Subject: Motorised bridge measuring machine

Hello,

We build measuring equipment and sell it through dealers, who install it in small machine shops. Their customers want to check milled and cast parts without a separate laboratory. Please design a motorised bridge coordinate measuring machine, 300 a year.

It should travel 457 mm across, 508 mm front to back and 406 mm vertically, at up to 250 mm/s, with 1 micron resolution. It carries 0.5 kg of probing equipment on a standard 14 mm shank. Parts weigh up to 2,000 N and are held by M10 clamp screws; the weight may lie over any clamping point. The table top should be 750 to 950 mm above the floor. Our dealers map the errors on site and verify to ISO 10360-2, so whatever errors remain must repeat. A fitter must be able to reset squareness with hand tools, leaving the table in place.

Leads and hoses aside, it must stand on 1,100 mm width by 1,150 mm depth with the axes anywhere, under a 2,500 mm ceiling. Dealers bring it in by tail lift, so 320 kg is the limit without the controller.

Expect 18 to 22 °C, some dust, and a floor that shakes from nearby machines. Clean air is available at 6 bar, up to 40 l/min. Our existing controller has its own cabinet and gives 24 V, 260 W continuous. After an emergency stop, or loss of power or air, the vertical axis must hold and the others must stop within 75 mm from full speed.

We are a machine shop with hand lapping, on flat faces only. We can take on one small injection mould for this machine, no more.

Regards

## Design

**What the room and the part ask**

1. *The bridge moves and the table stands still.* A moving table 750 mm long with 508 mm of travel sweeps 1,258 mm, more than the 1,150 mm allowed. A fixed table also keeps a 2,000 N part out of the drives. The price is about 54 kg of moving bridge.

2. *Granite only where the part lies.* A solid granite base of 690 x 960 x 190 mm would weigh about 375 kg, over the limit by itself. I use a 570 x 750 x 70 mm plate (89 kg) on a ribbed aluminium casting. The ways are aluminium too, so base and ways grow almost together.

3. *Three supports hold the plate without bending it.* With 2,000 N at its rear left corner a front seat is lifted with 1,400 N; at the rear right corner it is 1,550 N. Disc springs hold each seat down with 1,700 N. Aluminium outgrows granite by about 10 microns per degree over the 625 mm between front and rear supports, so the plate has a round hole, a slot and a wide hole.

4. *Four rubber isolators under the base.* With a single one midway at the rear, a part on the rear left clamping point would stand 100 mm outside the triangle. The rear pair stands 435 mm apart and is rated 3,200 N each; the front pair is rated 2,000 N. Stand, isolators, base, supports and plate add up to a table top at 860 mm.

**Floating without rocking**

5. *Air bearings, not rolling guides.* The bridge is driven at its left foot only. Each newton of drag at the right foot, 679 mm from the belt, puts 3.0 N on side bearings 224 mm apart. Rolling friction changes sign at each reversal, so that twist would not map out. An air film has almost no friction, and its escaping air clears dust from the open, flat ways.

6. *Sprung pads load the fixed ones.* There are 29 pads of 64, 50, 40 and 30 mm. The fixed ones set the geometry; 14 sprung ones add 90 to 210 N. Fine grooves, not pockets, spread the air, since a large air volume under a pad makes it hammer.

7. *One guide steers.* The left foot straddles a 68 mm wide guide. The right foot only grips a flat track, up and down. Guide length is 568 mm of stroke, 272 mm of keeper and two 30 mm buffers: 900 mm.

8. *The beam is a 70 x 210 mm extrusion, 844 mm long.* With I = 23.1 million mm⁴, the carriage's 206 N at the middle of 776 mm bends it by about 1.3 microns. That repeats and can be mapped.

**Pulling without steering**

9. *One belt drive for all axes.* A 24 V, 0.19 N m motor drives 16 to 80 teeth, then a 40-tooth pulley: 16 mm per motor turn. Full speed is 937.5 rpm of the motor's 3,000. Rated pull is 0.19 x 5 x 0.9 / 0.0127 = 67 N.

| Axis | Needed at 0.5 m/s² | Rated | Peak |
|---|---|---|---|
| Y | 54 kg: 27 N | 67 N | 70 N |
| X | 21 kg: 11 N | 67 N | 130 N |
| Z | 4.9 kg: 2.5 N | 67 N | 130 N |

10. *A thin steel blade joins belt and slide.* It is stiff along the belt and soft across it, so the belt cannot steer. Optical scales read the slides themselves, so belt stretch stays out of the reading.

11. *Peak pull is limited by tipping.* The Y belt pulls 730 mm below the bridge's centre of mass. At 70 N this takes 70 x 730 / 212 = 241 N off one lifting pad, which has 210 N of preload plus its share of the weight. By estimate both pads stay loaded up to 72 N, only 2 N more. The smallest weight share, with the carriage at the right, has to be worked out from weighed parts, and the Y current limit lowered if it is under 31 N. On X, 130 N at 243 mm shifts 202 N between top pads 156 mm apart; the carriage's weight and 210 N of preload from below put 208 N on each, so by estimate one keeps only 6 N. The lower X limit given under the weak spots raises this to 44 N.

**The ram that must not fall**

12. *An air cylinder carries the ram's 48 N.* Without it the motor would hold 48 of its 67 N all day and warm the carriage. A counterweight would add another 4.9 kg to X and Y. The 16 mm cylinder needs about 2.7 bar.

13. *A spring-applied brake holds 1 N m / 0.0127 m, just over 78 N, at the belt*, more than the ram's weight even with no air.

14. *A safety relay drops a braking relay, which shorts the X and Y motors on a stop.* After the stop button the air stays on, so that no pad lands while moving. A pressure switch opens the same relay.

**Leads across three slides**

15. Power, signals and air roll in one loop beside the guide, rise through the hollow left leg and roll again behind the beam. The probe's lead has its own loop into the ram. Equal link boards in the leg and on the carriage take off the leads of their axes.

**Making 300 a year**

- Base and legs: A356, sand-cast over cores with 1° draft, heat-treated by the foundry, then milled. This gives stiff, hollow shapes without permanent dies.
- Guide, track, beam and ram: 6061 extrusions with stock on their ways, milled, hard-anodised and lapped. All ways are flat, to suit hand lapping.
- Saddle and ram sleeve: lengths of their own extrusions, milled, drilled and tapped.
- Pads, studs, shafts and supports: turned.
- Stand: laser-cut and sawn steel, welded.
- Guards and tower: laser-cut, bent aluminium.
- Carriage wings: vacuum-formed ABS. The tower cap takes the one injection mould.
- Bought: granite, motors, belts, bearings, brake, cylinder, scales, read heads, switches, isolators, air units and probe.

**Assembly and service**

1. Weld the stand; fit feet, air unit, relay and junction board.
2. Set the base on its isolators; fit the Y drive, then guide and track over their dowels.
3. Slide the carriage onto the beam, bolt on the legs, and slide the bridge onto its ways from the rear.
4. Fit the three supports, slide the granite in from the front, lower it over their pins and screw down the springs.
5. Lower the ram between its pads; fit tower frame, head and Z belt.
6. Square the axes with the fixed studs and lock them. The right leg's stud is reached behind the granite, with the bridge at its rear buffer.
7. Fit the covers, X belt, guards and probe, test the stop circuit and map the errors.

**Check against the brief**

- Travels: met on X, Y and Z, with 497, 568 and 422 mm between the buffers. At the bottom of its 406 mm the ram's end stands 147 mm above the bare granite, and head, probe with extension, and stylus fill this exactly: 46 + 81 + 20 = 147 mm. An extension 3 mm longer would put the lowest 3 mm below the granite and leave 403 mm. The fixture plate, when fitted, takes 10 mm of the 406.
- Speed 250 mm/s: met. Resolution 1 micron: met by the read heads.
- Probing equipment 0.5 kg on a 14 mm shank: met; the fitted set weighs 0.24 kg.
- Part of 2,000 N over any clamping point: met at the table's seats. The isolators are estimated to carry at most 2,170 N, at the rear; to be tested.
- M10 clamping: met, twelve threads; the fixture plate, when fitted, leaves six of them clear. Table height: met, 860 mm.
- Floor space: met, about 970 x 1,025 mm over air gauge, jog plug and panel screws. Height: met, 2,244 mm.
- Mass: met, 285 kg estimated.
- Air: met, about 30 l/min. Power: met, 3 x 3.2 A x 24 V for the motors, 24 W for control, 3 W for sensors and 2 W for the brake make about 259 W continuous of the 260 W, with all motors at rated current; one-second peaks reach about 420 W, so the controller's short-time limit is still to be checked.
- Vertical hold: met, 78 N against 48 N, or at most 53 N with 0.5 kg of probing equipment.
- Stop within 75 mm: estimated 20 mm on X and 50 mm on Y; to be tested, also with power or air lost.
- ISO 10360-2: to be tested after mapping, with nearby machines running. The isolators' natural frequency, with the table empty and loaded, has yet to be worked out against the floor's. Friction at the sprung granite seats may resist thermal sliding, so test this over 18 to 22 °C.
- Resetting squareness: met, with covers off and the table in place.

Weak spots still open:

- At peak X pull one top pad carries about 410 N, above its 375 N at a 5 micron film, so the film thins for that moment. The X amplifier's limit must come down from 130 to 105 N: 208 + 105 x 243 / 156 = 372 N.
- The bridge at full speed holds 1.7 J and its buffer takes 1.5 J, so the buffer relies on braking having begun. To take 1.7 J at the same 85 N, with the motor off, it needs about 34 mm of give instead of 30, and a shorter keeper or longer guide to make room.
- The base's middle rib crossings and front left corner, and heavy places in both legs, have little feeding margin. Section or X-ray the first castings, and add chills or feeders where they show pores.

design.py (build123d, millimetres) builds the pieces and their assembly, and ends with product, the parts list, where each made piece names the folder of its shop programs. Part 1 of 5:

FILE: design.py
"""Motorised moving-bridge coordinate measuring machine on air bearings, travels 457 x 508 x 406."""

import functools
import math
from collections import namedtuple

from build123d import *


UP, DOWN = (0, 0, 1), (0, 0, -1)
LEFT, RIGHT = (-1, 0, 0), (1, 0, 0)
FRONT, REAR = (0, -1, 0), (0, 1, 0)
SIDES = (-1, 1)
ON_BASE = (Align.CENTER, Align.CENTER, Align.MIN)
HANGING = (Align.CENTER, Align.CENTER, Align.MAX)

# ---------------------------------------------------------------- main sizes
X_TRAVEL, Y_TRAVEL, Z_TRAVEL = 457, 508, 406
STAND_W, STAND_FRONT, STAND_BOTTOM, STAND_TOP = 850, -60, 100, 550
STAND_REAR = 960
BASE_Z, BASE_LEFT, BASE_RIGHT, BASE_H = 595, -372, 312, 190
BASE_D = 960
TABLE_W, TABLE_D, TABLE_T, TABLE_TOP = 570, 750, 70, 860
TABLE_X, TABLE_Y = 27, 380
GUIDE_X, GUIDE_W, GUIDE_H = -338, 68, 155
BEAM_L, BEAM_H, BEAM_Z = 844, 210, 1525
BEAM_D = 70
RAM_W, RAM_L, NOSE_T = 80, 739, 6
BRIDGE_Y, CARRIAGE_X, RAM_END_Z = 510, 8, 1150  # where the three axes stand
Z_LOWEST = -143  # the stylus reaches the granite
DRAFT = 1  # degrees, on all castings

# Past each end of its travel a slide trips a switch, brakes within the overrun, and only then meets a buffer, which has room to give.
# From 250 mm/s the amplifiers stop X in 11, Y in 23 and Z in 3 mm.
TRAVEL = {"X": X_TRAVEL, "Y": Y_TRAVEL, "Z": Z_TRAVEL}
TRIP, OVERRUN, GIVE = 2, {"X": 20, "Y": 30, "Z": 8}, {"X": 8, "Y": 30, "Z": 6}
MID_TRAVEL = {"X": TABLE_X - CARRIAGE_X, "Y": BASE_D / 2 - BRIDGE_Y, "Z": Z_LOWEST + Z_TRAVEL / 2}
STROKE = {axis: travel + 2 * OVERRUN[axis] for axis, travel in TRAVEL.items()}  # from buffer to buffer

# Air bearings: heights are measured from the way that the pad floats on.
# A 0.18 orifice feeds three fine grooves and a ring. They hold a tenth of the film's air or less, so that the pad can't hammer.
# At 5 bar and a film of 0.005 the four sizes of pad carry 670, 375, 250 and 150 N; each passes about 1 l/min.
FILM = 0.03  # the film is 0.007 to 0.015 once the preload is set
PAD_LIFT, PAD_LARGE, PAD_HOLD, PAD_SMALL, PAD_T, PAD_PORT_Z = 64, 50, 40, 30, 13, 5
GROOVE_DEPTH, GROOVE_RING, GROOVE_COUNT = {PAD_LIFT: 0.06, PAD_LARGE: 0.05, PAD_HOLD: 0.05, PAD_SMALL: 0.05}, 0.6, 3  # 90 degree grooves; the ring is a share of the diameter
LAP_STOCK, WAY_LEAD_IN = 0.02, 1  # pads and ways are lapped flat after anodising; the end of a way that enters the pads is bevelled
PORT_FLAT = 0.8  # the flat that the banjo seals on
ORIFICE_D, ORIFICE_SEAT, ORIFICE_SUNK, ORIFICE_PRESS, ORIFICE_BORE, FEED_D = 2, 1.5, 0.06, 0.03, 0.18, 1
GALLERY_D, SOCKET_D, SOCKET_DEPTH = 3, 6.2, 3.15
BALL_D, BALL_Z = 6, 11.5
RING_D, RING_CORD, RING_SEAT_D, RING_SEAT_DEPTH = 5.8, 1.5, 8.5, 1.8  # an O-ring in the socket's mouth holds the pad on its pin
PAD_GAP, WALL = 16, 12  # from the way to the wall that carries the studs, and that wall
STUD_D, STUD_TOP, PRELOAD_D, PRELOAD_TOP, FINE_PITCH, STUD_KEY = 10, 35, 12, 36, 1, 5
CUP_D, CUP_MOUTH, CUP_FLOOR, STACK_FOOT = 8.2, 16.5, 23, 19
SOFT, LIGHT, FIRM, HARD = 90, 110, 145, 210  # preloads in N
STACK_FREE, STACK_SET = 4.8, {SOFT: 4.3, LIGHT: 4.2, FIRM: 4, HARD: 3.6}  # the preload screw sets the stack's length

# Belt drives: 2 mm pitch, 16 to 80 teeth, then 40 teeth on the long belt; 16 mm of travel a motor turn.
PITCH, PINION_TEETH, WHEEL_TEETH, DRIVE_TEETH = 2, 16, 80, 40
PITCH_DEPTH, TOOTH_H, BELT_BACK = 0.254, 0.7, 0.37
SHORT_BELT_W, LONG_BELT_W, MOTOR_OFFSET = 6, 10, 69
HOUSING_W, HOUSING_T, SHAFT_D = 60, 24, 8
WHEEL_Z, PULLEY_Z = 26, 42  # along the shaft, from the housing's back
BELT_OFFSET = 31.5  # from the housing's face, or the idler's seat, to the middle of the long belt
MOTOR_D, MOTOR_L, MOTOR_SINK, MOTOR_SPIGOT, MOTOR_SHAFT_D = 42, 96, 12, 18, 5
BUFFER_L = 20
SWITCH_L, SWITCH_W, SWITCH_PITCH, SWITCH_EYE = 28, 15, 12, 8  # a switch trips when the slide is this far over its inner end

# ---------------------------------------------------------------- hole charts
COARSE = {2: 0.4, 3: 0.5, 4: 0.7, 5: 0.8, 6: 1, 8: 1.25, 10: 1.5, 12: 1.75, 16: 2}
CLEARANCE = {3: 3.4, 4: 4.5, 5: 5.5, 6: 6.6, 8: 9, 10: 11}
SUNK_HEAD = 2.24  # ISO 10642 head over thread diameter
POINT = math.tan(math.radians(31))  # height of a 118 degree drill point over its radius
LEAD_IN = 0.5
Holes = namedtuple("Holes", "kind d depth way spots through pitch mouth", defaults=(False, None, None))


def drilled(d, depth, way, spots, through=True):
    """Holes that start at the spots of a face that looks toward way."""
    return Holes("drill", d, depth, way, spots, through)


def clear(m, depth, way, spots):
    return drilled(CLEARANCE[m], depth, way, spots)


def sunk(m, depth, way, spots):
    return Holes("drill", CLEARANCE[m], depth, way, spots, True, None, SUNK_HEAD * m + 0.2)


def tapped(m, depth, way, spots, through=False, pitch=None):
    return Holes("tap", m, depth, way, spots, through, pitch or COARSE[m])


def reamed(d, depth, way, spots, through=False):
    return Holes("ream", d, depth, way, spots, through, None, d + 2 * LEAD_IN)


def counterbored(d, depth, way, spots):
    return Holes("bore", d, depth, way, spots)


def pilot(holes):
    """Diameter and full depth of the drill that goes ahead of the tap or reamer."""
    if holes.kind == "tap":
        return round(holes.d - holes.pitch, 1), holes.depth + 3 * holes.pitch * (not holes.through)
    if holes.kind == "ream":
        return round(holes.d - 0.2, 1), holes.depth + 0.5 * (not holes.through)
    return holes.d, holes.depth


def facing(point, way=UP, across=None):
    """A place whose z axis points toward way."""
    return Location(Plane(origin=point, z_dir=way, x_dir=across))


def shifted(spots, way, distance):
    return [tuple(Vector(spot) + Vector(way) * distance) for spot in spots]


def cut_holes(chart):
    for holes in chart:
        d, depth = pilot(holes)
        with Locations(*[facing(spot, holes.way) for spot in holes.spots]):
            Cylinder(holes.d / 2, holes.depth, align=HANGING, mode=Mode.SUBTRACT)
            if holes.mouth:
                Cone(holes.d / 2, holes.mouth / 2, (holes.mouth - holes.d) / 2, align=HANGING, mode=Mode.SUBTRACT)
            if not holes.through and holes.kind != "bore":
                if depth > holes.depth:
                    Cylinder(d / 2, depth, align=HANGING, mode=Mode.SUBTRACT)
                with Locations((0, 0, -depth)):
                    Cone(0, d / 2, POINT * d / 2, align=HANGING, mode=Mode.SUBTRACT)


# ---------------------------------------------------------------- features
def block(x, y, z, mode=Mode.ADD):
    """A box between two values on each axis."""
    with Locations((sum(x) / 2, sum(y) / 2, sum(z) / 2)):
        Box(abs(x[1] - x[0]), abs(y[1] - y[0]), abs(z[1] - z[0]), mode=mode)


def disc(d, z0, z1, mode=Mode.ADD):
    with Locations((0, 0, min(z0, z1))):
        Cylinder(d / 2, abs(z1 - z0), align=ON_BASE, mode=mode)


def hexagon(af, z0, z1, mode=Mode.ADD):
    extrude(outline([(af / math.sqrt(3) * math.cos(k * math.pi / 3), af / math.sqrt(3) * math.sin(k * math.pi / 3)) for k in range(6)], Plane.XY.offset(z0)), z1 - z0, dir=UP, mode=mode)


def about(size, middle=0):
    return middle - size / 2, middle + size / 2


def outline(corners, plane=Plane.XY, radius=0):
    """A sketch through corners (u, v) or (u, v, radius)."""
    area = sum(a[0] * b[1] - a[1] * b[0] for a, b in zip(corners, [*corners[1:], corners[0]]))
    with BuildSketch() as sketch:
        Polygon(*[corner[:2] for corner in corners[:: 1 if area > 0 else -1]], align=None)
        for corner in corners:
            if r := corner[2] if len(corner) > 2 else radius:
                fillet(sketch.vertices().sort_by_distance((*corner[:2], 0))[0], r)
    return plane * sketch.sketch


def oblong(u, v, radius=0, plane=Plane.XY):
    return outline([(u[0], v[0]), (u[1], v[0]), (u[1], v[1]), (u[0], v[1])], plane, radius)


def strip(points, t, radius, plane=Plane.XY):
    """The section of a bent sheet whose middle runs through the points."""
    with BuildSketch() as sketch:
        with BuildLine():
            FilletPolyline(*points, radius=radius + t / 2)
        trace(line_width=t)
    return plane * sketch.sketch


def turned(profile, mode=Mode.ADD, at=(0, 0, 0)):
    """Revolves corners (diameter, z) about an upright axis."""
    revolve(Pos(*at) * outline([(d / 2, *rest) for d, *rest in profile], Plane.XZ), Axis(at, UP), mode=mode)


def window(u, v, radius, plane, depth):
    """Cuts a rounded opening from a plane, against its normal."""
    extrude(oblong(u, v, radius, plane), depth, dir=-plane.z_dir, mode=Mode.SUBTRACT)


def bevel(start, end, way, end_way):
    """Cuts the lead-in on the edge from start to end, between the faces that look toward way and end_way."""
    corner = Vector(start)
    section = Face(Wire.make_polygon([corner, corner - Vector(way) * WAY_LEAD_IN, corner - Vector(end_way) * WAY_LEAD_IN]))
    extrude(section, math.dist(start, end), dir=Vector(end) - corner, mode=Mode.SUBTRACT)


def at_x(x):
    return Plane.YZ.offset(x)


def at_y(y):
    """Sketch axes x and z; its normal points to the front."""
    return Plane.XZ.offset(-y)


def at_z(z):
    return Plane.XY.offset(z)


# ================================================================ air bearings
Seat = namedtuple("Seat", "at way port d preload", defaults=(0,))  # a pad's middle on its way, the way's normal, where its air port points


def stud_holes(seats):
    """Fine threads through the wall behind each pad."""
    return [tapped(PRELOAD_D if s.preload else STUD_D, WALL, s.way, shifted([s.at], s.way, PAD_GAP + WALL), True, FINE_PITCH) for s in seats]


def port_x(d):
    return d / 2 - PORT_FLAT


ORIFICE_HOLE = reamed(ORIFICE_D, ORIFICE_SEAT, DOWN, [(0, 0, 0)])._replace(mouth=None)  # the lead-in is on the orifice: the room under the pad must stay small


def pad_holes(d):
    return [
        tapped(5, 6, RIGHT, [(port_x(d), 0, PAD_PORT_Z)]),
        drilled(GALLERY_D, port_x(d) + 1, RIGHT, [(port_x(d), 0, PAD_PORT_Z)], False),
        ORIFICE_HOLE,
        drilled(FEED_D, PAD_PORT_Z - 1, DOWN, [(0, 0, 0)]),
    ]


def groove_ends(d):
    """Where the straight grooves meet the ring."""
    return [(GROOVE_RING * d / 2 * math.cos(k * math.tau / GROOVE_COUNT), GROOVE_RING * d / 2 * math.sin(k * math.tau / GROOVE_COUNT), 0) for k in range(GROOVE_COUNT)]


def make_air_pad(d):
    depth, ring = GROOVE_DEPTH[d], GROOVE_RING * d
    with BuildPart() as pad:
        turned([(0, 0), (ring - 2 * depth, 0), (ring, depth), (ring + 2 * depth, 0), (d - 1, 0), (d, 0.5), (d, PAD_T - 3), (d - 6, PAD_T), (0, PAD_T)])
        for end in groove_ends(d):
            section = outline([(0, -depth), (depth, 0), (0, depth)], Plane((0, 0, 0), UP, end))
            extrude(section, ring / 2 - depth / 2, dir=end, mode=Mode.SUBTRACT)
        block((port_x(d), d), about(d), (0, PAD_T), Mode.SUBTRACT)
        cut_holes([drilled(SOCKET_D, SOCKET_DEPTH, UP, [(0, 0, PAD_T)], False), counterbored(RING_SEAT_D, RING_SEAT_DEPTH, UP, [(0, 0, PAD_T)]), *pad_holes(d)])
    return pad.part


def make_orifice():
    """Its nose stops on the floor of its hole, which leaves its face just under the pad's."""
    d, floor = pilot(ORIFICE_HOLE)
    tight, nose = ORIFICE_D + ORIFICE_PRESS, d - 0.1
    with BuildPart() as orifice:
        turned([(ORIFICE_BORE, ORIFICE_SUNK), (tight, ORIFICE_SUNK), (tight, ORIFICE_SEAT - 0.3), (nose, ORIFICE_SEAT), (nose, floor + POINT * (d - nose) / 2),
                (FEED_D, floor + POINT * (d - FEED_D) / 2), (FEED_D, 0.4), (ORIFICE_BORE, 0.4)])
    return orifice.part


KEY_DEPTH = 5


def key_socket(top):
    cut_holes([drilled(STUD_KEY, KEY_DEPTH + 1.5, UP, [(0, 0, top)], False)])
    hexagon(STUD_KEY, top - KEY_DEPTH, top, Mode.SUBTRACT)


def ball_end(z):
    """A ball-ended pin that rises to z."""
    with Locations((0, 0, BALL_Z)):
        Sphere(BALL_D / 2, arc_size2=0, align=HANGING)
    disc(BALL_D, BALL_Z, z)


def make_ball_stud():
    with BuildPart() as stud:
        turned([(0, PAD_GAP), (STUD_D - 1.6, PAD_GAP), (STUD_D, PAD_GAP + 0.8), (STUD_D, STUD_TOP - 0.8), (STUD_D - 1.6, STUD_TOP), (0, STUD_TOP)])
        ball_end(PAD_GAP)
        key_socket(STUD_TOP)
    return stud.part


DATUM_D, DATUM_FOOT, DATUM_SEAT_D, DATUM_SEAT_DEPTH, DATUM_RELIEF, DATUM_TOP = 19, 14.5, 20, 4, (8.4, 2), 40
DATUM_PIN_HOLES = drilled(3, 3, DOWN, [(0, s * 6, DATUM_FOOT) for s in SIDES], False)


def datum_seat(d):
    """Height of the conical seat at a diameter."""
    return PAD_GAP + DATUM_SEAT_DEPTH - FILM + POINT * (DATUM_SEAT_D - d) / 2


def make_datum_stud():
    """Needs no setting: a pin spanner screws it home on its cone, from the pad's side."""
    (neck, neck_l), root = DATUM_RELIEF, datum_seat(STUD_D + 1)
    with BuildPart() as stud:
        turned([(0, DATUM_FOOT), (DATUM_D, DATUM_FOOT), (DATUM_D, datum_seat(DATUM_D)), (STUD_D + 1, root), (neck, root), (neck, root + neck_l), (STUD_D, root + neck_l),
                (STUD_D, DATUM_TOP - 0.8), (STUD_D - 1.6, DATUM_TOP), (0, DATUM_TOP)])
        ball_end(DATUM_FOOT)
        cut_holes([DATUM_PIN_HOLES])
    return stud.part


def make_preload_screw():
    with BuildPart() as screw:
        turned([(0, CUP_MOUTH), (PRELOAD_D - 1.6, CUP_MOUTH), (PRELOAD_D, CUP_MOUTH + 0.8), (PRELOAD_D, PRELOAD_TOP - 0.8), (PRELOAD_D - 1.6, PRELOAD_TOP), (0, PRELOAD_TOP)])
        turned([(0, CUP_MOUTH), (CUP_D + 0.6, CUP_MOUTH), (CUP_D, CUP_MOUTH + 0.3), (CUP_D, CUP_FLOOR), (0, CUP_FLOOR)], Mode.SUBTRACT)
        key_socket(PRELOAD_TOP)
    return screw.part


PLUNGER_D, PLUNGER_STEM_D, PLUNGER_COLLAR, PLUNGER_TOP = 8.1, 4, 15.5, 22.2
PLUNGER_RING_D, PLUNGER_CORD, PLUNGER_GROOVE = 6.5, 1, (17, 18.4)  # an O-ring keeps plunger and springs in the screw


def make_plunger():
    with BuildPart() as plunger:
        disc(PLUNGER_D, PLUNGER_COLLAR, STACK_FOOT)
        disc(PLUNGER_D, *PLUNGER_GROOVE, Mode.SUBTRACT)
        disc(PLUNGER_RING_D, *PLUNGER_GROOVE)
        disc(PLUNGER_STEM_D, STACK_FOOT, PLUNGER_TOP)
        ball_end(PLUNGER_COLLAR)
    return plunger.part


def make_spring_stack(preload):  # eight disc springs in series, drawn as one grooved ring
    high = STACK_SET[preload] / 4
    with BuildPart() as stack:
        disc(8, STACK_FOOT, STACK_FOOT + 4 * high)
        disc(4.2, STACK_FOOT, STACK_FOOT + 4 * high, Mode.SUBTRACT)
        for k in range(1, 4):
            turned([(5, STACK_FOOT + k * high), (8.2, STACK_FOOT + k * high - 0.1), (8.2, STACK_FOOT + k * high + 0.1)], Mode.SUBTRACT)
    return stack.part


BANJO_MID, BARB_REACH, TUBE_D = 4, 10, 4


def make_banjo():  # its sealing washer, its cross bores and the caps on spare barbs are left off
    """M5 banjo with three barbs for 4 mm tube; the thread points to -z."""
    with BuildPart() as banjo:
        disc(5, -4.5, 0)
        disc(8, 0, 2 * BANJO_MID)
        disc(3, 2 * BANJO_MID, BANJO_MID + BARB_REACH)
        with Locations((0, 0, BANJO_MID)):
            Cylinder(1.5, 2 * BARB_REACH, rotation=(90, 0, 0))
        disc(2, -4.5, BANJO_MID, Mode.SUBTRACT)
    return banjo.part


# ================================================================ stand
WRAP_T, WRAP_R, WRAP_RETURN, TOP_T, FLOOR_T = 1.5, 6, 40, 3, 2
FOOT_X, FOOT_INSET, FOOT_D, FOOT_H = 300, 75, 80, 35
FOOT_YS = STAND_FRONT + FOOT_INSET, STAND_REAR - FOOT_INSET
FEET = [(s * FOOT_X, y) for s in SIDES for y in FOOT_YS]
TUBE_W, TUBE_WALL = 50, 3
POST_L = STAND_TOP - TOP_T - TUBE_W - STAND_BOTTOM - FLOOR_T
RAIL_L = FOOT_YS[1] - FOOT_YS[0] + TUBE_W
CHANNEL_W, CHANNEL_H, CHANNEL_WALL, CHANNEL_L = 80, 40, 4, 2 * FOOT_X - TUBE_W
MOUNTS = [(-197, 65), (219, 65), (11, 690)]  # the table's supports, the front two straight above their isolators
REAR_MOUNT_XS = (-220, 215)  # the rear isolators stand wide apart under the third support's rib, since the bridge's weight runs back along the left side
ISOLATORS = MOUNTS[:2] + [(x, MOUNTS[2][1]) for x in REAR_MOUNT_XS]
ISOLATOR_DS, ISOLATOR_H, ISOLATOR_STUD = (50, 50, 70, 70), BASE_Z - STAND_TOP, 28  # the rear ones carry more
HARNESS_HOLE, HARNESS_HOLE_D = (-215, 470), 50
PANEL_W, PANEL_Z = 820, (104, 543)
PANEL_SCREWS = [(s * 397, STAND_REAR, z) for s in SIDES for z in (130, 323, 516)]
INSIDE_X = STAND_W / 2 - WRAP_T
SOCKETS = [(STAND_W / 2, 790, 160), (STAND_W / 2, 720, 160)]
JOG_SOCKET = (STAND_W / 2, 650, 160)
SOCKET_THREAD, JOG_THREAD = 28, 16
FILTER_AT, VALVE_AT = (-STAND_W / 2, 110, 530), (-INSIDE_X, 330, 400)
AIR_HOLE, AIR_HOLE_D = (-STAND_W / 2, 240, 450), 16
UNIT_SCREW_PITCH = 28
RELAY_AT = (200, 660, STAND_BOTTOM + FLOOR_T)
JUNCTION_BOARD, JUNCTION_AT = (160, 100), (STAND_W / 2, 660, 330)
BOARD_T, BOARD_INSET, STANDOFF_D, STANDOFF_L, CLINCH_D = 1.6, 5, 4.2, 12, 5.4


def board_holes(size):
    return [(a * (size[0] / 2 - BOARD_INSET), b * (size[1] / 2 - BOARD_INSET)) for a in SIDES for b in SIDES]


def unit_screws(at):
    return [(at[0], at[1] + s * UNIT_SCREW_PITCH / 2, at[2]) for s in SIDES]


JUNCTION_POSTS = [(JUNCTION_AT[0], JUNCTION_AT[1] + u, JUNCTION_AT[2] + v) for u, v in board_holes(JUNCTION_BOARD)]
WRAP_HOLES = [
    drilled(CLINCH_D, WRAP_T, REAR, PANEL_SCREWS),
    drilled(SOCKET_THREAD + 0.4, WRAP_T, RIGHT, SOCKETS),
    drilled(JOG_THREAD + 0.4, WRAP_T, RIGHT, [JOG_SOCKET]),
    drilled(STANDOFF_D, WRAP_T, RIGHT, JUNCTION_POSTS),
    drilled(AIR_HOLE_D, WRAP_T, LEFT, [AIR_HOLE]),
    clear(4, WRAP_T, LEFT, unit_screws(FILTER_AT)),
    clear(4, WRAP_T, RIGHT, unit_screws(VALVE_AT)),
]


def make_stand_wrap():
    x, front, rear = STAND_W / 2 - WRAP_T / 2, STAND_FRONT + WRAP_T / 2, STAND_REAR - WRAP_T / 2
    tip = STAND_W / 2 - WRAP_RETURN
    with BuildPart() as wrap:
        section = strip([(-tip, rear), (-x, rear), (-x, front), (x, front), (x, rear), (tip, rear)], WRAP_T, WRAP_R, at_z(STAND_BOTTOM))
        extrude(section, STAND_TOP - TOP_T - STAND_BOTTOM, dir=UP)
        cut_holes(WRAP_HOLES)
    return wrap.part


def make_stand_top():
    with BuildPart() as top:
        extrude(oblong(about(STAND_W), (STAND_FRONT, STAND_REAR), WRAP_R + WRAP_T), TOP_T)
        cut_holes([clear(10, TOP_T, DOWN, [(*m, 0) for m in ISOLATORS]), drilled(HARNESS_HOLE_D, TOP_T, DOWN, [(*HARNESS_HOLE, 0)])])
    return top.part


BOSS_SPIGOT_D, BOSS_SPIGOT_L, BOSS_FLANGE_D, BOSS_FLANGE_T = 40, 18, 70, 8


def make_stand_floor():
    with BuildPart() as floor:
        extrude(oblong(about(2 * INSIDE_X), (STAND_FRONT + WRAP_T, STAND_REAR - WRAP_T), WRAP_R), FLOOR_T)
        cut_holes([drilled(BOSS_SPIGOT_D + 0.4, FLOOR_T, DOWN, [(*foot, 0) for foot in FEET]), clear(4, FLOOR_T, DOWN, unit_screws((*RELAY_AT[:2], 0)))])
    return floor.part


TUBE_R = 4


def make_stand_tube(length):
    with BuildPart() as tube:
        with BuildSketch():
            RectangleRounded(TUBE_W, TUBE_W, TUBE_R)
            RectangleRounded(TUBE_W - 2 * TUBE_WALL, TUBE_W - 2 * TUBE_WALL, TUBE_R - TUBE_WALL, mode=Mode.SUBTRACT)
        extrude(amount=length)
    return tube.part


def channel_holes(xs):
    return [clear(10, CHANNEL_WALL, DOWN, [(x, 0, 0) for x in xs])]


FRONT_MOUNT_XS = [x for x, _ in MOUNTS[:2]]


def make_stand_channel(xs):
    with BuildPart() as channel:
        block(about(CHANNEL_L), about(CHANNEL_W), (0, CHANNEL_H))
        block(about(CHANNEL_L), about(CHANNEL_W - 2 * CHANNEL_WALL), (CHANNEL_WALL, CHANNEL_H), Mode.SUBTRACT)
        cut_holes(channel_holes(xs))
    return channel.part


def make_foot_boss():
    with BuildPart() as boss:
        turned([(16, -BOSS_FLANGE_T), (BOSS_FLANGE_D, -BOSS_FLANGE_T), (BOSS_FLANGE_D, 0), (BOSS_SPIGOT_D, 0), (BOSS_SPIGOT_D, BOSS_SPIGOT_L - 1), (BOSS_SPIGOT_D - 2, BOSS_SPIGOT_L), (16, BOSS_SPIGOT_L)])
    return boss.part


def make_service_panel():
    with BuildPart() as panel:
        with BuildSketch(at_y(0)):
            add(oblong(about(PANEL_W), PANEL_Z, 6))
            with Locations((0, 450)), GridLocations(110, 16, 5, 5):
                SlotOverall(90, 6, mode=Mode.SUBTRACT)
        extrude(amount=WRAP_T, dir=REAR)
        cut_holes([clear(4, WRAP_T, FRONT, shifted(PANEL_SCREWS, FRONT, STAND_REAR))])
    return panel.part


def make_levelling_foot():
    with BuildPart() as foot:
        turned([(0, 0), (FOOT_D, 0), (FOOT_D, 20, 6), (40, 27, 6), (0, 27)])
    return foot.part


def make_levelling_stud():
    with BuildPart() as stud:
        hexagon(24, 27, FOOT_H)
        disc(16, FOOT_H, FOOT_H + 100)
    return stud.part


def make_isolator(d):
    with BuildPart() as isolator:
        disc(d, 0, ISOLATOR_H)
        disc(10, -ISOLATOR_STUD, ISOLATOR_H + ISOLATOR_STUD)
    return isolator.part


# ================================================================ base, ways and table
LEDGE_H, SILL_H = TABLE_TOP - GUIDE_H - BASE_Z, 30
SEAT_RISE = 3  # machined seats stand this far above the cast faces
WALL_LEFT, WALL_RIGHT, DECK_X, DECK_REAR, DECK_NOSE = -342, 252, (-264, 205), 760, 120
NOTCH_X, APRON_T, END_BLOCK_L = GUIDE_X + GUIDE_W / 2, 22, 30
GUIDE_L = BASE_D - 2 * END_BLOCK_L
BAY_X, BAY_Y = -228, (862, 928)  # room for the Y motor
CAST_WALL, LEDGE_T, POST_DS = 8, 13, (32, 42)
REAR_POST_DS = (22, 28)  # over each rear isolator the rib swells to a slim post, and the floor runs on as a seat
RIB_XS, RIB_YS = (11,), (200, 380, 560, 690)
SILL_CORE_R = 5  # tight corners keep the ribs' ends in the sill light enough to be fed through the ribs
# A floor closes the cells between the supports to a box, which doesn't twist as the carriage moves its weight from leg to leg.
FLOOR_WINDOW_D, FLOOR_WINDOW_XS, FLOOR_WINDOW_YS = 90, (HARNESS_HOLE[0], -70, 125), (110, 290, HARNESS_HOLE[1], 625)  # the core's prints
FLOOR_WINDOWS = [(x, y) for x in FLOOR_WINDOW_XS for y in FLOOR_WINDOW_YS if min(math.dist((x, y), m) for m in ISOLATORS) > FLOOR_WINDOW_D]
GUIDE_FLANGE, GUIDE_SCREW_X = 66, 50  # from the guide's middle
GUIDE_SCREW_YS, GUIDE_DOWEL_YS = range(65, 836, 110), (120, 780)
TRACK_X, TRACK_Y, TRACK_T = (215, 310), (130, 830), 25
TRACK_SCREW_X, TRACK_SCREW_YS, TRACK_DOWEL_YS = 229, range(160, 801, 160), (240, 720)
Y_HOUSING_X, Y_SHAFT_Y, Y_IDLER_Y = -346, 825, 91
Y_SHAFT_Z = BASE_Z + SILL_H + HOUSING_W / 2
HOUSING_SCREW_XS = (-21, 35)
IDLER_BLOCK_L, IDLER_SCREW_PITCH = 68, 48
PLUG_AT, PLUG_D, PLUG_STEM = (-284, 60), 72, 24
FRONT_WAY = (0, -math.cos(math.radians(DRAFT)), math.sin(math.radians(DRAFT)))
SILL_WAY = (FRONT_WAY[1], 0, FRONT_WAY[2])
LEAN = math.tan(math.radians(DRAFT))
PLUG_SPOT = (PLUG_AT[0], PLUG_AT[1] * LEAN, PLUG_AT[1])
SIDE_COVER_SPOTS = [(BASE_LEFT + 14 * LEAN, y, 14) for y in (80, *RIB_YS[:3], 720, 880)]
LOOP_PORT_Y, SWITCH_PORT_Y, LOOP_PORT_Z = 494, 528, 46
TRUNK_PORT_D, LEAD_PORT_D = 32, 16  # every lead passes its holes with its plug on
Y_HOUSING_SPOTS = [(Y_HOUSING_X - HOUSING_T / 2, Y_SHAFT_Y + x, SILL_H) for x in HOUSING_SCREW_XS]
Y_IDLER_SPOTS = [(Y_HOUSING_X - HOUSING_T / 2, Y_IDLER_Y + s * IDLER_SCREW_PITCH / 2, SILL_H) for s in SIDES]
BAY_PORT = (-245, BAY_Y[0] + 12, SILL_H - SEAT_RISE)
SHIELD_SPOTS = [(-360, y, SILL_H - SEAT_RISE) for y in (145, RIB_YS[-1])]
BASE_HOLES = [
    tapped(8, LEDGE_T + SEAT_RISE, UP, [(GUIDE_X + GUIDE_SCREW_X, y, LEDGE_H) for y in GUIDE_SCREW_YS] + [(TRACK_SCREW_X, y, LEDGE_H) for y in TRACK_SCREW_YS], True),
    reamed(6, 10, UP, [(GUIDE_X + GUIDE_SCREW_X, y, LEDGE_H) for y in GUIDE_DOWEL_YS] + [(TRACK_SCREW_X, y, LEDGE_H) for y in TRACK_DOWEL_YS]),
    tapped(12, 22, UP, [(*m, BASE_H) for m in MOUNTS]),
    tapped(5, 13, UP, Y_HOUSING_SPOTS + Y_IDLER_SPOTS),
    drilled(LEAD_PORT_D, CAST_WALL + 4, UP, [BAY_PORT]),
    tapped(4, CAST_WALL, UP, SHIELD_SPOTS[:1], True),
    tapped(4, 9, UP, SHIELD_SPOTS[1:]),
    tapped(10, ISOLATOR_STUD + 3, DOWN, [(*m, 0) for m in ISOLATORS]),
    reamed(PLUG_STEM, 14, FRONT_WAY, [PLUG_SPOT], True),
    tapped(4, 9, SILL_WAY, SIDE_COVER_SPOTS),
    *[drilled(d, 14, LEFT, [(WALL_LEFT, y, LOOP_PORT_Z)]) for d, y in ((TRUNK_PORT_D, LOOP_PORT_Y), (LEAD_PORT_D, SWITCH_PORT_Y))],
]
GUIDE_SEAT = (GUIDE_X, GUIDE_X + GUIDE_FLANGE)
TRACK_SEAT = (TRACK_X[0] - 2, WALL_RIGHT - 4)


def rise(corners, height, radius, start=0, edge=0):
    """A drafted rise from the parting at z = 0, or from start; edge rounds its top, and its bottom if that lies above the parting."""
    with BuildPart() as solid:
        extrude(outline(corners, at_z(start), radius), height - start, taper=DRAFT)
        if edge:
            ends = solid.faces().sort_by(Axis.Z)
            fillet(ends[-1].edges() + (ends[0].edges() if start else []), edge)
    return solid.part


def corners_of(x, y):
    return [(x[0], y[0]), (x[1], y[0]), (x[1], y[1]), (x[0], y[1])]


def cells(edges, ribs):
    """The spans between ribs."""
    lines = [edges[0] - CAST_WALL / 2, *ribs, edges[1] + CAST_WALL / 2]
    return [(a + CAST_WALL / 2, b - CAST_WALL / 2) for a, b in zip(lines, lines[1:])]


CAST_LEDGE, CAST_SILL, CAST_DECK = LEDGE_H - SEAT_RISE, SILL_H - SEAT_RISE, BASE_H - 1
LEDGE_SEATS = [(GUIDE_SEAT, (END_BLOCK_L - 4, BAY_Y[0] - 6)), (TRACK_SEAT, TRACK_Y), ((BASE_LEFT + 3, NOTCH_X - 1), (3, END_BLOCK_L - 4)), ((BASE_LEFT + 3, NOTCH_X - 1), (BAY_Y[1] + 3, BASE_D - 3))]
SILL_SEATS = [((BASE_LEFT + 1, Y_HOUSING_X), y) for y in (about(IDLER_BLOCK_L, Y_IDLER_Y), (Y_SHAFT_Y - 30, Y_SHAFT_Y + 60))]
SUPPORT_SEAT_D, GATE_X, GATE_SIZE = 46, RIB_XS[0], (70, 16)


def base_skin(stock=0):
    """Sill, ledge and deck, with stock on their seats."""
    apron = [(BASE_RIGHT, 0), (BASE_RIGHT, APRON_T), (WALL_RIGHT, APRON_T)]
    plan = [(BASE_LEFT, 0), *apron, (WALL_RIGHT, BASE_D), (BASE_LEFT, BASE_D)]
    with BuildPart() as skin:
        add(rise(plan, CAST_SILL, 5))
        add(rise([*plan, (BASE_LEFT, BAY_Y[1]), (BAY_X, BAY_Y[1]), (BAY_X, BAY_Y[0]), (WALL_LEFT, BAY_Y[0]), (WALL_LEFT, END_BLOCK_L), (BASE_LEFT, END_BLOCK_L)], CAST_LEDGE, 5))
        add(rise([(NOTCH_X, 0), *apron, (WALL_RIGHT, DECK_NOSE), (DECK_X[1], DECK_NOSE), (DECK_X[1], DECK_REAR), (DECK_X[0], DECK_REAR), (DECK_X[0], APRON_T), (NOTCH_X, APRON_T)], CAST_DECK, 5))
        add([rise(corners_of(*seat), LEDGE_H + stock, 3, CAST_LEDGE - 1) for seat in LEDGE_SEATS] + [rise(corners_of(*seat), SILL_H + stock, 3, CAST_SILL - 1) for seat in SILL_SEATS])
        with Locations(*[(*mount, CAST_DECK) for mount in MOUNTS]):
            Cone(SUPPORT_SEAT_D / 2, SUPPORT_SEAT_D / 2 - (1 + stock) * LEAN, 1 + stock, align=ON_BASE)
    return skin.part


def base_core():
    """The cells between the ribs; posts stand under the table's supports and over the isolators."""
    low, high, wall = CAST_LEDGE - LEDGE_T, CAST_DECK - CAST_WALL, CAST_WALL
    inner_x, rows = (DECK_X[0] + wall, DECK_X[1] - wall), cells((wall, DECK_REAR - wall), RIB_YS)
    rooms = [(x, y, high) for y in rows for x in cells(inner_x, RIB_XS)]
    rooms += [(x, (y[0] + 1, y[1] - 1), low) for y in rows for x in ((WALL_LEFT + wall, inner_x[0] + 40), (inner_x[1] - 40, WALL_RIGHT - wall))]
    rooms += [(x, (DECK_REAR, BASE_D - wall), low) for x in cells((BAY_X + wall, WALL_RIGHT - wall), RIB_XS)]
    rooms += [((WALL_LEFT + wall, BAY_X), (DECK_REAR, BAY_Y[0] - wall), low), ((BASE_LEFT + wall, BAY_X), (BAY_Y[1] + wall, BASE_D - wall), low), ((WALL_LEFT + 1, BAY_X), (BAY_Y[0], BAY_Y[1]), CAST_SILL - wall)]
    rooms += [((inner_x[1] - 30, WALL_RIGHT - wall - 1), (wall + 2, DECK_NOSE - wall), high - 1)]
    sill_rooms = [((BASE_LEFT + wall, WALL_LEFT + 3 * wall), (y[0] + 1, y[1] - 1)) for y in cells((135, RIB_YS[-1] - wall / 2), RIB_YS[:-1])]
    with BuildPart() as core:
        add([rise(corners_of(x, y), top, min(10, (y[1] - y[0]) / 2 - 1), wall if y[1] < RIB_YS[-1] else 0, 4) for x, y, top in rooms])
        add([rise(corners_of(x, y), CAST_SILL - wall, SILL_CORE_R, wall, 4) for x, y in sill_rooms])
        with Locations(*FLOOR_WINDOWS):
            Cone(FLOOR_WINDOW_D / 2, FLOOR_WINDOW_D / 2 - 2 * wall * LEAN, 2 * wall, align=ON_BASE)
        with Locations(*[Pos(*mount, -1) * Rot(Z=90) for mount in MOUNTS]):
            Cone(POST_DS[0] / 2, POST_DS[1] / 2, high + 3, align=ON_BASE, mode=Mode.SUBTRACT)
        with Locations(*[Pos(*mount, -1) * Rot(Z=-90) for mount in ISOLATORS[2:]]):
            Cone(REAR_POST_DS[0] / 2, REAR_POST_DS[1] / 2, high + 3, align=ON_BASE, mode=Mode.SUBTRACT)
            Cone(ISOLATOR_DS[2] / 2 - (wall + 1) * LEAN, ISOLATOR_DS[2] / 2, wall + 1, align=ON_BASE, mode=Mode.SUBTRACT)
    return core.part


def make_base():
    with BuildPart() as base:
        add(base_skin())
        add(base_core(), mode=Mode.SUBTRACT)
        block(about(GATE_SIZE[0], GATE_X), (BASE_D - 2, BASE_D), (0, GATE_SIZE[1]))  # the land where the runner is milled off
        cut_holes(BASE_HOLES)
    return base.part


# Guide and track sit on their front dowel with a round hole, and on the rear one with a slot along the way.
DOWEL_FIT, DOWEL_SLIDE, DOWEL_SLOT_DEPTH = 6.03, 2, 11


def dowel_slot(spot):
    with BuildSketch() as slot:
        SlotCenterToCenter(DOWEL_SLIDE, DOWEL_FIT, rotation=90)
    return Pos(*spot) * slot.sketch


HEAD_H, WEB_X, FLANGE_T = 56, 10, 16  # the guide's head, the outer face of its web, its foot
LAND_X, LAND_Z = WEB_X - 1, (-103, -83)  # a raised land, cut true to the ways, carries the scale and the switches
Y_SWITCH_Z, Y_SCALE_Z = -93, -92
BLOCK_SCREW_ZS = (-45, -135)
BLOCK_SCREW_X = 22
Y_BUFFER_D, Y_BUFFER_SUNK = 16, 15
KEEPER_L = GUIDE_L - STROKE["Y"] - 2 * GIVE["Y"]


def switch_at(axis, slide):
    """From the middle of the travel to the middle of a switch, for a slide of that length."""
    return (TRAVEL[axis] + slide + SWITCH_L) / 2 + TRIP - SWITCH_EYE


Y_SWITCH_YS = [s * switch_at("Y", KEEPER_L) for s in SIDES]
GUIDE_SECTION = [(-GUIDE_W / 2, 0, 1), (GUIDE_W / 2, 0, 1), (GUIDE_W / 2, FLANGE_T - GUIDE_H, 4), (GUIDE_FLANGE, FLANGE_T - GUIDE_H, 1), (GUIDE_FLANGE, -GUIDE_H, 1), (WEB_X, -GUIDE_H, 1),
                 (WEB_X, LAND_Z[0] - 1), (LAND_X, LAND_Z[0]), (LAND_X, LAND_Z[1]), (WEB_X, LAND_Z[1] + 1), (WEB_X, -HEAD_H, 1), (-GUIDE_W / 2, -HEAD_H, 1)]
GUIDE_VOIDS = [[(-24, -10), (24, -10), (24, -34), (8, -34), (-2, -46), (-24, -46)], corners_of((20, 28), (-120, -60))]
GUIDE_BEVELS = [((-GUIDE_W / 2, GUIDE_L / 2, 0), (GUIDE_W / 2, GUIDE_L / 2, 0), UP), *[((s * GUIDE_W / 2, GUIDE_L / 2, 0), (s * GUIDE_W / 2, GUIDE_L / 2, -HEAD_H), (s, 0, 0)) for s in SIDES]]
GUIDE_DOWEL, GUIDE_SLOT = [(GUIDE_SCREW_X, y - BASE_D / 2, -GUIDE_H) for y in GUIDE_DOWEL_YS]
GUIDE_HOLES = [
    clear(8, FLANGE_T, UP, [(GUIDE_SCREW_X, y - BASE_D / 2, FLANGE_T - GUIDE_H) for y in GUIDE_SCREW_YS]),
    reamed(DOWEL_FIT, FLANGE_T, DOWN, [GUIDE_DOWEL], True),
    tapped(3, 7, LEFT, [(LAND_X, y + s * SWITCH_PITCH / 2, Y_SWITCH_Z) for y in Y_SWITCH_YS for s in SIDES]),
    *[tapped(6, 14, (0, s, 0), [(BLOCK_SCREW_X, s * GUIDE_L / 2, z) for z in BLOCK_SCREW_ZS]) for s in SIDES],
]


def make_guide():
    with BuildPart() as guide:
        extrude(outline(GUIDE_SECTION, at_y(0)), GUIDE_L / 2, both=True)
        for void in GUIDE_VOIDS:
            extrude(outline(void, at_y(0), 3), GUIDE_L / 2, both=True, mode=Mode.SUBTRACT)
        for edge in GUIDE_BEVELS:
            bevel(*edge, REAR)
        extrude(dowel_slot(GUIDE_SLOT), DOWEL_SLOT_DEPTH, dir=UP, mode=Mode.SUBTRACT)
        cut_holes(GUIDE_HOLES)
    return guide.part


KEEPER_Z = -HEAD_H - PAD_GAP  # the underside of the left foot
Y_BUFFER = (-18, KEEPER_Z - WALL / 2)


def end_block_holes(side):
    """side: -1 for the block in front of the guide, 1 for the one behind it; the face on the guide is y = 0."""
    outer, inner = (0, side, 0), (0, -side, 0)
    spots = [(BLOCK_SCREW_X, side * END_BLOCK_L, z) for z in BLOCK_SCREW_ZS]
    return [counterbored(11, 12, outer, spots), clear(6, END_BLOCK_L - 12, outer, shifted(spots, inner, 12)), counterbored(Y_BUFFER_D + 0.5, Y_BUFFER_SUNK, inner, [(Y_BUFFER[0], 0, Y_BUFFER[1])])]


def make_end_block(side):
    with BuildPart() as end:
        extrude(oblong(about(GUIDE_W), (-GUIDE_H, 0), 3, at_y(0)), END_BLOCK_L, dir=(0, side, 0))
        cut_holes(end_block_holes(side))
    return end.part


TRACK_DOWEL, TRACK_SLOT = [(TRACK_SCREW_X, y, 0) for y in TRACK_DOWEL_YS]
TRACK_HOLES = [
    clear(8, TRACK_T, UP, [(TRACK_SCREW_X, y, TRACK_T) for y in TRACK_SCREW_YS]),
    reamed(DOWEL_FIT, TRACK_T, DOWN, [TRACK_DOWEL], True),
]
TRACK_BEVELS = [((TRACK_X[0], TRACK_Y[1], z), (TRACK_X[1], TRACK_Y[1], z), way) for z, way in ((0, DOWN), (TRACK_T, UP))]


def make_track():
    with BuildPart() as track:
        extrude(oblong(TRACK_X, (0, TRACK_T), 1, at_y(TRACK_Y[0])), TRACK_Y[1] - TRACK_Y[0], dir=REAR)
        for edge in TRACK_BEVELS:
            bevel(*edge, REAR)
        extrude(dowel_slot(TRACK_SLOT), DOWEL_SLOT_DEPTH, dir=UP, mode=Mode.SUBTRACT)
        cut_holes(TRACK_HOLES)
    return track.part


PLUG_NECK, PLUG_RAMP, PLUG_L, PLUG_BARB, PLUG_BORE = 9, 0.8, 14, PLUG_STEM + 1, 21  # the hollow stem snaps behind the wall; its ramp takes up the casting's scatter
PLUG_SLIT, PLUG_SLIT_ANGLES = 4, (30, 90, 150)  # three cuts across the stem leave six fingers that spring
PLUG_PROFILE = [(0, 0), (PLUG_BORE, 0), (PLUG_BORE, -PLUG_L), (PLUG_STEM - 1, -PLUG_L), (PLUG_BARB, -PLUG_NECK - 2), (PLUG_BARB, -PLUG_NECK - PLUG_RAMP), (PLUG_STEM, -PLUG_NECK), (PLUG_STEM, 0),
                (PLUG_D, 0), (PLUG_D, 3), (PLUG_D - 6, 5), (0, 5)]


def make_front_plug():
    with BuildPart() as plug:
        turned(PLUG_PROFILE)
        with Locations(*[Rot(Z=angle) for angle in PLUG_SLIT_ANGLES]):
            Box(PLUG_D, PLUG_SLIT, PLUG_L, align=HANGING, mode=Mode.SUBTRACT)
    return plug.part


COVER_T, COVER_R = 1.5, 2
SIDE_COVER_X, SIDE_COVER_Z, SIDE_COVER_LIP = -430, (27, 127), 25  # heights from the base's underside
SIDE_COVER_Y = (40, BASE_D - 30)


def make_side_cover():
    x, (low, high), half = SIDE_COVER_X + COVER_T / 2, SIDE_COVER_Z, COVER_T / 2
    wall_x = [BASE_LEFT - half + z * LEAN for z in (3, low - 2)]
    with BuildPart() as cover:
        section = strip([(wall_x[0], 3), (wall_x[1], low - 2), (x, low - 2), (x, high - half), (SIDE_COVER_X + SIDE_COVER_LIP, high - half)], COVER_T, COVER_R, at_y(SIDE_COVER_Y[0]))
        extrude(section, SIDE_COVER_Y[1] - SIDE_COVER_Y[0], dir=REAR)
        for y, way in zip(SIDE_COVER_Y, SIDES):  # both ends are folded shut
            flap = strip([(x, y - way * 10), (x, y + way * 4), (BASE_LEFT - 2, y + way * 4)], COVER_T, COVER_R, at_z(low + 2))
            extrude(flap, high - low - 7, dir=UP)
        cut_holes([clear(4, COVER_T + 1, SILL_WAY, shifted(SIDE_COVER_SPOTS, SILL_WAY, COVER_T + 0.5))])
    return cover.part


SHIELD_X, SHIELD_Y, SHIELD_ROOF, SHIELD_LIP = (-397, -380), (SIDE_COVER_Y[0], BAY_Y[1] - 1), 100, 121
SHIELD_FOOT, SHIELD_WALL_END, SHIELD_TAB = SILL_H + 2, Y_SHAFT_Y - HOUSING_W / 2 - 4, 20


def make_belt_shield():
    """With the side cover it boxes in the Y belts, but for a slot of 7 for the blade."""
    (lip, wall), (front, rear), tab_z = SHIELD_X, SHIELD_Y, CAST_SILL + COVER_T / 2
    with BuildPart() as shield:
        extrude(strip([(lip, SHIELD_LIP), (lip, SHIELD_ROOF), (wall, SHIELD_ROOF), (wall, SHIELD_FOOT)], COVER_T, COVER_R, at_y(front)), rear - front, dir=REAR)
        block((wall - 4, wall + 2), (SHIELD_WALL_END, rear), (0, SHIELD_LIP), Mode.SUBTRACT)
        block((wall - 4, Y_HOUSING_X - HOUSING_T + 6), (SHIELD_WALL_END + 3, rear), about(COVER_T, SHIELD_ROOF))  # the roof laps over the drive
        window(about(26, Y_IDLER_Y), (0, Y_SHAFT_Z - BASE_Z + 10), 6, at_x(wall + COVER_T), 2 * COVER_T)  # for the idler's pin
        for x, y, _ in SHIELD_SPOTS:
            extrude(strip([(wall, SHIELD_FOOT + 10), (wall, tab_z), (x + 8, tab_z)], COVER_T, COVER_R, at_y(y)), SHIELD_TAB / 2, both=True)
        cut_holes([clear(4, COVER_T, DOWN, SHIELD_SPOTS)])
    return shield.part


# Each support's pin passes through the granite, and disc springs on its end hold the stone down with 1700 N without bending it.
SUPPORT_D, SUPPORT_H, SUPPORT_PIN = 36, TABLE_TOP - TABLE_T - BASE_Z - BASE_H, 12
WELL_D, WELL_DEPTH, TABLE_PLUG_T = 30, 24, 4
TABLE_SPRING_D, TABLE_SPRING_COUNT, TABLE_SPRING_FREE, TABLE_SPRING_SET = 25, 5, 10.25, 9.1
SUPPORT_TOP = SUPPORT_H + TABLE_T - WELL_DEPTH + TABLE_SPRING_SET
RELIEF_D, RELIEF_W = 9.6, 3  # the undercut that the thread runs out into

SUPPORT_PROFILE = [(0, -18), (10, -18), (12, -17), (12, -RELIEF_W), (RELIEF_D, -RELIEF_W), (RELIEF_D, 0), (SUPPORT_D, 0), (SUPPORT_D, SUPPORT_H), (SUPPORT_PIN, SUPPORT_H),
                   (SUPPORT_PIN, SUPPORT_TOP - LEAD_IN), (SUPPORT_PIN - 2 * LEAD_IN, SUPPORT_TOP), (0, SUPPORT_TOP)]
SUPPORT_THREAD = tapped(8, 18, UP, [(0, 0, SUPPORT_TOP)])
SPANNER_HOLES = drilled(4, 3, UP, [(0, s * 12, SUPPORT_H) for s in SIDES], False)
# The inserts are keyed into their epoxy by grooves and a knurl. Clamping screws take 15 N m at most, which is under 4 MPa in the bond.
INSERT_D, INSERT_L, INSERT_GROOVE_D, INSERT_GROOVE_W, INSERT_GROOVE_ZS = 20, 32, 17, 3, (-9, -17, -25)
INSERTS = [(TABLE_X + 150 * i, TABLE_Y + 150 * j) for i in (-1, 0, 1) for j in (-1.5, -0.5, 0.5, 1.5)]


def make_table_support():
    with BuildPart() as support:
        turned(SUPPORT_PROFILE)
        cut_holes([SPANNER_HOLES, SUPPORT_THREAD])
    return support.part


def make_granite():
    """Lapped plate; a hole, a slot and a wide hole for the three supports let the base grow under it."""
    with BuildPart() as granite:
        block(about(TABLE_W, TABLE_X), about(TABLE_D, TABLE_Y), (-TABLE_T, 0))
        chamfer(granite.edges(), 2)
        with Locations(*INSERTS):
            disc(INSERT_D + 0.2, -INSERT_L - 0.5, 0, Mode.SUBTRACT)
        with Locations(*MOUNTS):
            disc(WELL_D, -WELL_DEPTH, 0, Mode.SUBTRACT)
        with BuildSketch(at_z(-TABLE_T)):
            with Locations(MOUNTS[0]):
                Circle(SUPPORT_PIN / 2 + 0.1)
            with Locations(MOUNTS[1]):
                SlotCenterToCenter(4, SUPPORT_PIN + 0.2)
            with Locations(MOUNTS[2]):
                Circle(SUPPORT_PIN / 2 + 2)
        extrude(amount=TABLE_T, mode=Mode.SUBTRACT)
        chamfer([edge for hole in granite.faces().sort_by(Axis.Z)[0].inner_wires() for edge in hole.edges()], 2)
    return granite.part


def make_table_insert():  # its knurl is not drawn
    with BuildPart() as insert:
        turned([(10, -INSERT_L), (INSERT_D - 1, -INSERT_L), (INSERT_D, 0.5 - INSERT_L), (INSERT_D, 0), (10, 0)])
        for z in INSERT_GROOVE_ZS:
            turned(corners_of((INSERT_GROOVE_D, INSERT_D), about(INSERT_GROOVE_W, z)), Mode.SUBTRACT)
    return insert.part


def make_table_spring():  # five disc springs in series, drawn as one grooved ring
    high = TABLE_SPRING_SET / TABLE_SPRING_COUNT
    with BuildPart() as stack:
        disc(TABLE_SPRING_D, 0, TABLE_SPRING_SET)
        disc(SUPPORT_PIN + 0.2, 0, TABLE_SPRING_SET, Mode.SUBTRACT)
        for k in range(1, TABLE_SPRING_COUNT, 2):
            turned([(SUPPORT_PIN + 3, k * high), (TABLE_SPRING_D + 1, k * high - 0.3), (TABLE_SPRING_D + 1, k * high + 0.3)], Mode.SUBTRACT)
    return stack.part


def make_table_plug():
    """Lies just under the lapped face."""
    with BuildPart() as plug:
        turned([(0, -TABLE_PLUG_T), (WELL_D - 1, -TABLE_PLUG_T), (WELL_D + 0.4, 1 - TABLE_PLUG_T), (WELL_D + 0.4, -0.5), (0, -0.5)])
    return plug.part


PLATE_W, PLATE_T, PLATE_AT, PLATE_PITCH = 325, 10, (12, 372), 50
PLATE_SCREWS = [(x - PLATE_AT[0], y - PLATE_AT[1], PLATE_T) for x, y in INSERTS if x < 100 and 250 < y < 500]
PLATE_GRID = [(PLATE_PITCH * (i - 2.5), PLATE_PITCH * (j - 2.5), PLATE_T) for i in range(6) for j in range(6)]
PLATE_HOLES = [sunk(10, PLATE_T, UP, PLATE_SCREWS), tapped(8, PLATE_T, UP, [p for p in PLATE_GRID if min(math.dist(p, s) for s in PLATE_SCREWS) > 22], True)]
SPHERE_AT, SPHERE_D, SPHERE_Z = (PLATE_AT[0] + 1.5 * PLATE_PITCH, PLATE_AT[1] + 2.5 * PLATE_PITCH), 25, 55


def make_fixture_plate():
    with BuildPart() as plate:
        extrude(oblong(about(PLATE_W), about(PLATE_W), 6), PLATE_T)
        cut_holes(PLATE_HOLES)
    return plate.part


# ================================================================ belt drives, shared by the three axes
def pitch_radius(teeth):
    return teeth * PITCH / (2 * math.pi)


HOUSING_X = (-HOUSING_W / 2, MOTOR_OFFSET + HOUSING_W / 2)
BEARING_D, BEARING_W, BEARING_PRESS = 22, 7, 0.01  # both seats are tight, so the bearings are ordered with C3 play; they are listed by size alone
HOUSING_BORE, HOUSING_THROAT, SEAT_D = BEARING_D - BEARING_PRESS, 18, SHAFT_D + BEARING_PRESS
MOTOR_SCREWS = [(MOTOR_OFFSET + a * 11.3, b * 11.3) for a in SIDES for b in SIDES]
MOTOR_SLIDE = 1.5  # the motor's screws stand in slots, to tighten the short belt
HOUSING_FACE_SCREWS = [(MOTOR_OFFSET + a * 21, b * 23) for a in SIDES for b in SIDES]
BRAKE_SCREWS = [(24 * math.cos(k * math.tau / 3), 24 * math.sin(k * math.tau / 3)) for k in range(3)]
PULLEY_COVER_SCREWS = [(x, HOUSING_W / 2, 17) for x in (5, MOTOR_OFFSET)]
HOUSING_HOLES = [
    clear(5, HOUSING_T, DOWN, [(*p, 0) for p in HOUSING_FACE_SCREWS]),
    tapped(3, 8, DOWN, [(*p, 0) for p in BRAKE_SCREWS]),
    clear(5, HOUSING_W, REAR, [(x, HOUSING_W / 2, HOUSING_T / 2) for x in HOUSING_SCREW_XS]),
    tapped(4, 8, REAR, PULLEY_COVER_SCREWS),
]


def make_drive_housing():
    with BuildPart() as housing:
        extrude(oblong(HOUSING_X, about(HOUSING_W), 4), HOUSING_T)
        turned([(0, 0), (HOUSING_BORE + 2 * LEAD_IN, 0), (HOUSING_BORE, LEAD_IN), (HOUSING_BORE, 3 * BEARING_W), (HOUSING_THROAT, 3 * BEARING_W), (HOUSING_THROAT, HOUSING_T), (0, HOUSING_T)], Mode.SUBTRACT)
        for spots, width, depth in (([(MOTOR_OFFSET, 0)], MOTOR_D + 1, MOTOR_SINK), ([(MOTOR_OFFSET, 0)], MOTOR_SPIGOT + 0.2, HOUSING_T), (MOTOR_SCREWS, CLEARANCE[4], HOUSING_T)):
            with BuildSketch():
                with Locations(*spots):
                    SlotCenterToCenter(MOTOR_SLIDE, width)
            extrude(amount=depth, mode=Mode.SUBTRACT)
        cut_holes(HOUSING_HOLES)
    return housing.part


SHAFT_ENDS = {"Y": (-3, 62), "X": (-22, 42), "Z": (-24, 62)}
COLLAR_D, FLAT_DEPTH, CLIP_GROOVE, CLIP_T = 12, 0.5, 6, 0.7


def shaft_flats(axis):
    """Spans of the flat that the set screws bear on."""
    low, high = SHAFT_ENDS[axis]
    return [(WHEEL_Z + 6, high)] + [(low, -2)] * (low < -10)


def make_drive_shaft(axis):
    low, high = SHAFT_ENDS[axis]
    with BuildPart() as shaft:
        disc(SHAFT_D - 0.02, low, high)  # the pulleys slide on
        chamfer(shaft.edges().filter_by(GeomType.CIRCLE), LEAD_IN)
        disc(SEAT_D, 0, 3 * BEARING_W)
        disc(COLLAR_D, 3 * BEARING_W, WHEEL_Z)
        turned([(CLIP_GROOVE, 0), (10, 0), (10, -CLIP_T - 0.1), (CLIP_GROOVE, -CLIP_T - 0.1)], Mode.SUBTRACT)
        for span in shaft_flats(axis):
            block((SHAFT_D / 2 - FLAT_DEPTH, SHAFT_D), about(SHAFT_D), span, Mode.SUBTRACT)
    return shaft.part


SPACER_OD, SPACER_ID = 21.8, 18.5


def make_bearing_spacer():
    with BuildPart() as spacer:
        disc(SPACER_OD, 0, BEARING_W)
        disc(SPACER_ID, 0, BEARING_W, Mode.SUBTRACT)
    return spacer.part


HUB_L, FLANGE = 7, 1
# teeth, belt width, bore, hub, set screw
MOTOR_PULLEY = (PINION_TEETH, SHORT_BELT_W, MOTOR_SHAFT_D, 13, 3)
REDUCTION_PULLEY = (WHEEL_TEETH, SHORT_BELT_W, SHAFT_D, 20, 4)
DRIVE_PULLEY = (DRIVE_TEETH, LONG_BELT_W, SHAFT_D, 18, 4)


def make_pulley(teeth, belt, bore, hub, screw):
    """Flanged pulley; the hub's end lies on z = 0, and its set screw on +x."""
    r, face = pitch_radius(teeth) - PITCH_DEPTH, belt + 1
    with BuildPart() as pulley:
        disc(hub, 0, HUB_L)
        disc(2 * r + 3, HUB_L, HUB_L + face + 2 * FLANGE)
        disc(2 * r + 4, HUB_L + FLANGE, HUB_L + FLANGE + face, Mode.SUBTRACT)
        with BuildSketch(at_z(HUB_L + FLANGE)):
            Circle(r)
            with PolarLocations(r, teeth, start_angle=90):
                Rectangle(2 * TOOTH_H + 0.1, 1.3, mode=Mode.SUBTRACT)
        extrude(amount=face)
        disc(bore, 0, HUB_L + face + 2 * FLANGE, Mode.SUBTRACT)
        cut_holes([drilled(screw, hub / 2, RIGHT, [(hub / 2, 0, HUB_L / 2)])])
    return pulley.part


def make_belt(teeth_a, teeth_b, span, width):
    """Endless toothed belt round a pulley at the origin and one at x = span."""
    ra, rb = pitch_radius(teeth_a), pitch_radius(teeth_b)
    lean = math.asin((ra - rb) / span)
    run, wrap_b = span * math.cos(lean), rb * (math.pi - 2 * lean)
    length = 2 * run + wrap_b + ra * (math.pi + 2 * lean)

    def point(s, h):
        """s along the pitch line from the top of the first pulley, h outside it."""
        if s < run:
            return (ra + h) * math.sin(lean) + s * math.cos(lean), (ra + h) * math.cos(lean) - s * math.sin(lean)
        if s < run + wrap_b:
            turn = math.pi / 2 - lean - (s - run) / rb
            return span + (rb + h) * math.cos(turn), (rb + h) * math.sin(turn)
        if (s := s - run - wrap_b) < run:
            return span + (rb + h) * math.sin(lean) - s * math.cos(lean), -(rb + h) * math.cos(lean) - s * math.sin(lean)
        turn = lean - math.pi / 2 - (s - run) / ra
        return (ra + h) * math.cos(turn), (ra + h) * math.sin(turn)

    count = round(length / PITCH)
    tooth = [(-0.55, 0.03 - PITCH_DEPTH), (0, -PITCH_DEPTH - TOOTH_H), (0.55, 0.03 - PITCH_DEPTH)]
    inside = [(*point((k * length / count + u - ra * lean) % length, h), -width / 2) for k in range(count) for u, h in tooth]
    ends = [point(s, BELT_BACK) for s in (0, run, run + wrap_b, 2 * run + wrap_b)]
    with BuildPart() as belt:
        with BuildLine(at_z(-width / 2)) as back:
            Line(ends[0], ends[1])
            ThreePointArc(ends[1], (span + rb + BELT_BACK, 0), ends[2])
            Line(ends[2], ends[3])
            ThreePointArc(ends[3], (-ra - BELT_BACK, 0), ends[0])
        extrude(Face(back.wire(), [Wire.make_polygon(inside)]), width, dir=UP)
    return belt.part


def make_motor():
    """Its mounting face lies on z = 0; the tachogenerator is the slimmer tail."""
    with BuildPart() as motor:
        turned([(5.1, 2), (MOTOR_SPIGOT, 2), (MOTOR_SPIGOT, 0), (MOTOR_D, 0), (MOTOR_D, -72), (36, -73), (36, -MOTOR_L, 2), (0, -MOTOR_L), (0, -90.1), (5.1, -90.1)])
        cut_holes([drilled(4, 7, UP, [(x - MOTOR_OFFSET, y, 0) for x, y in MOTOR_SCREWS])])
    return motor.part
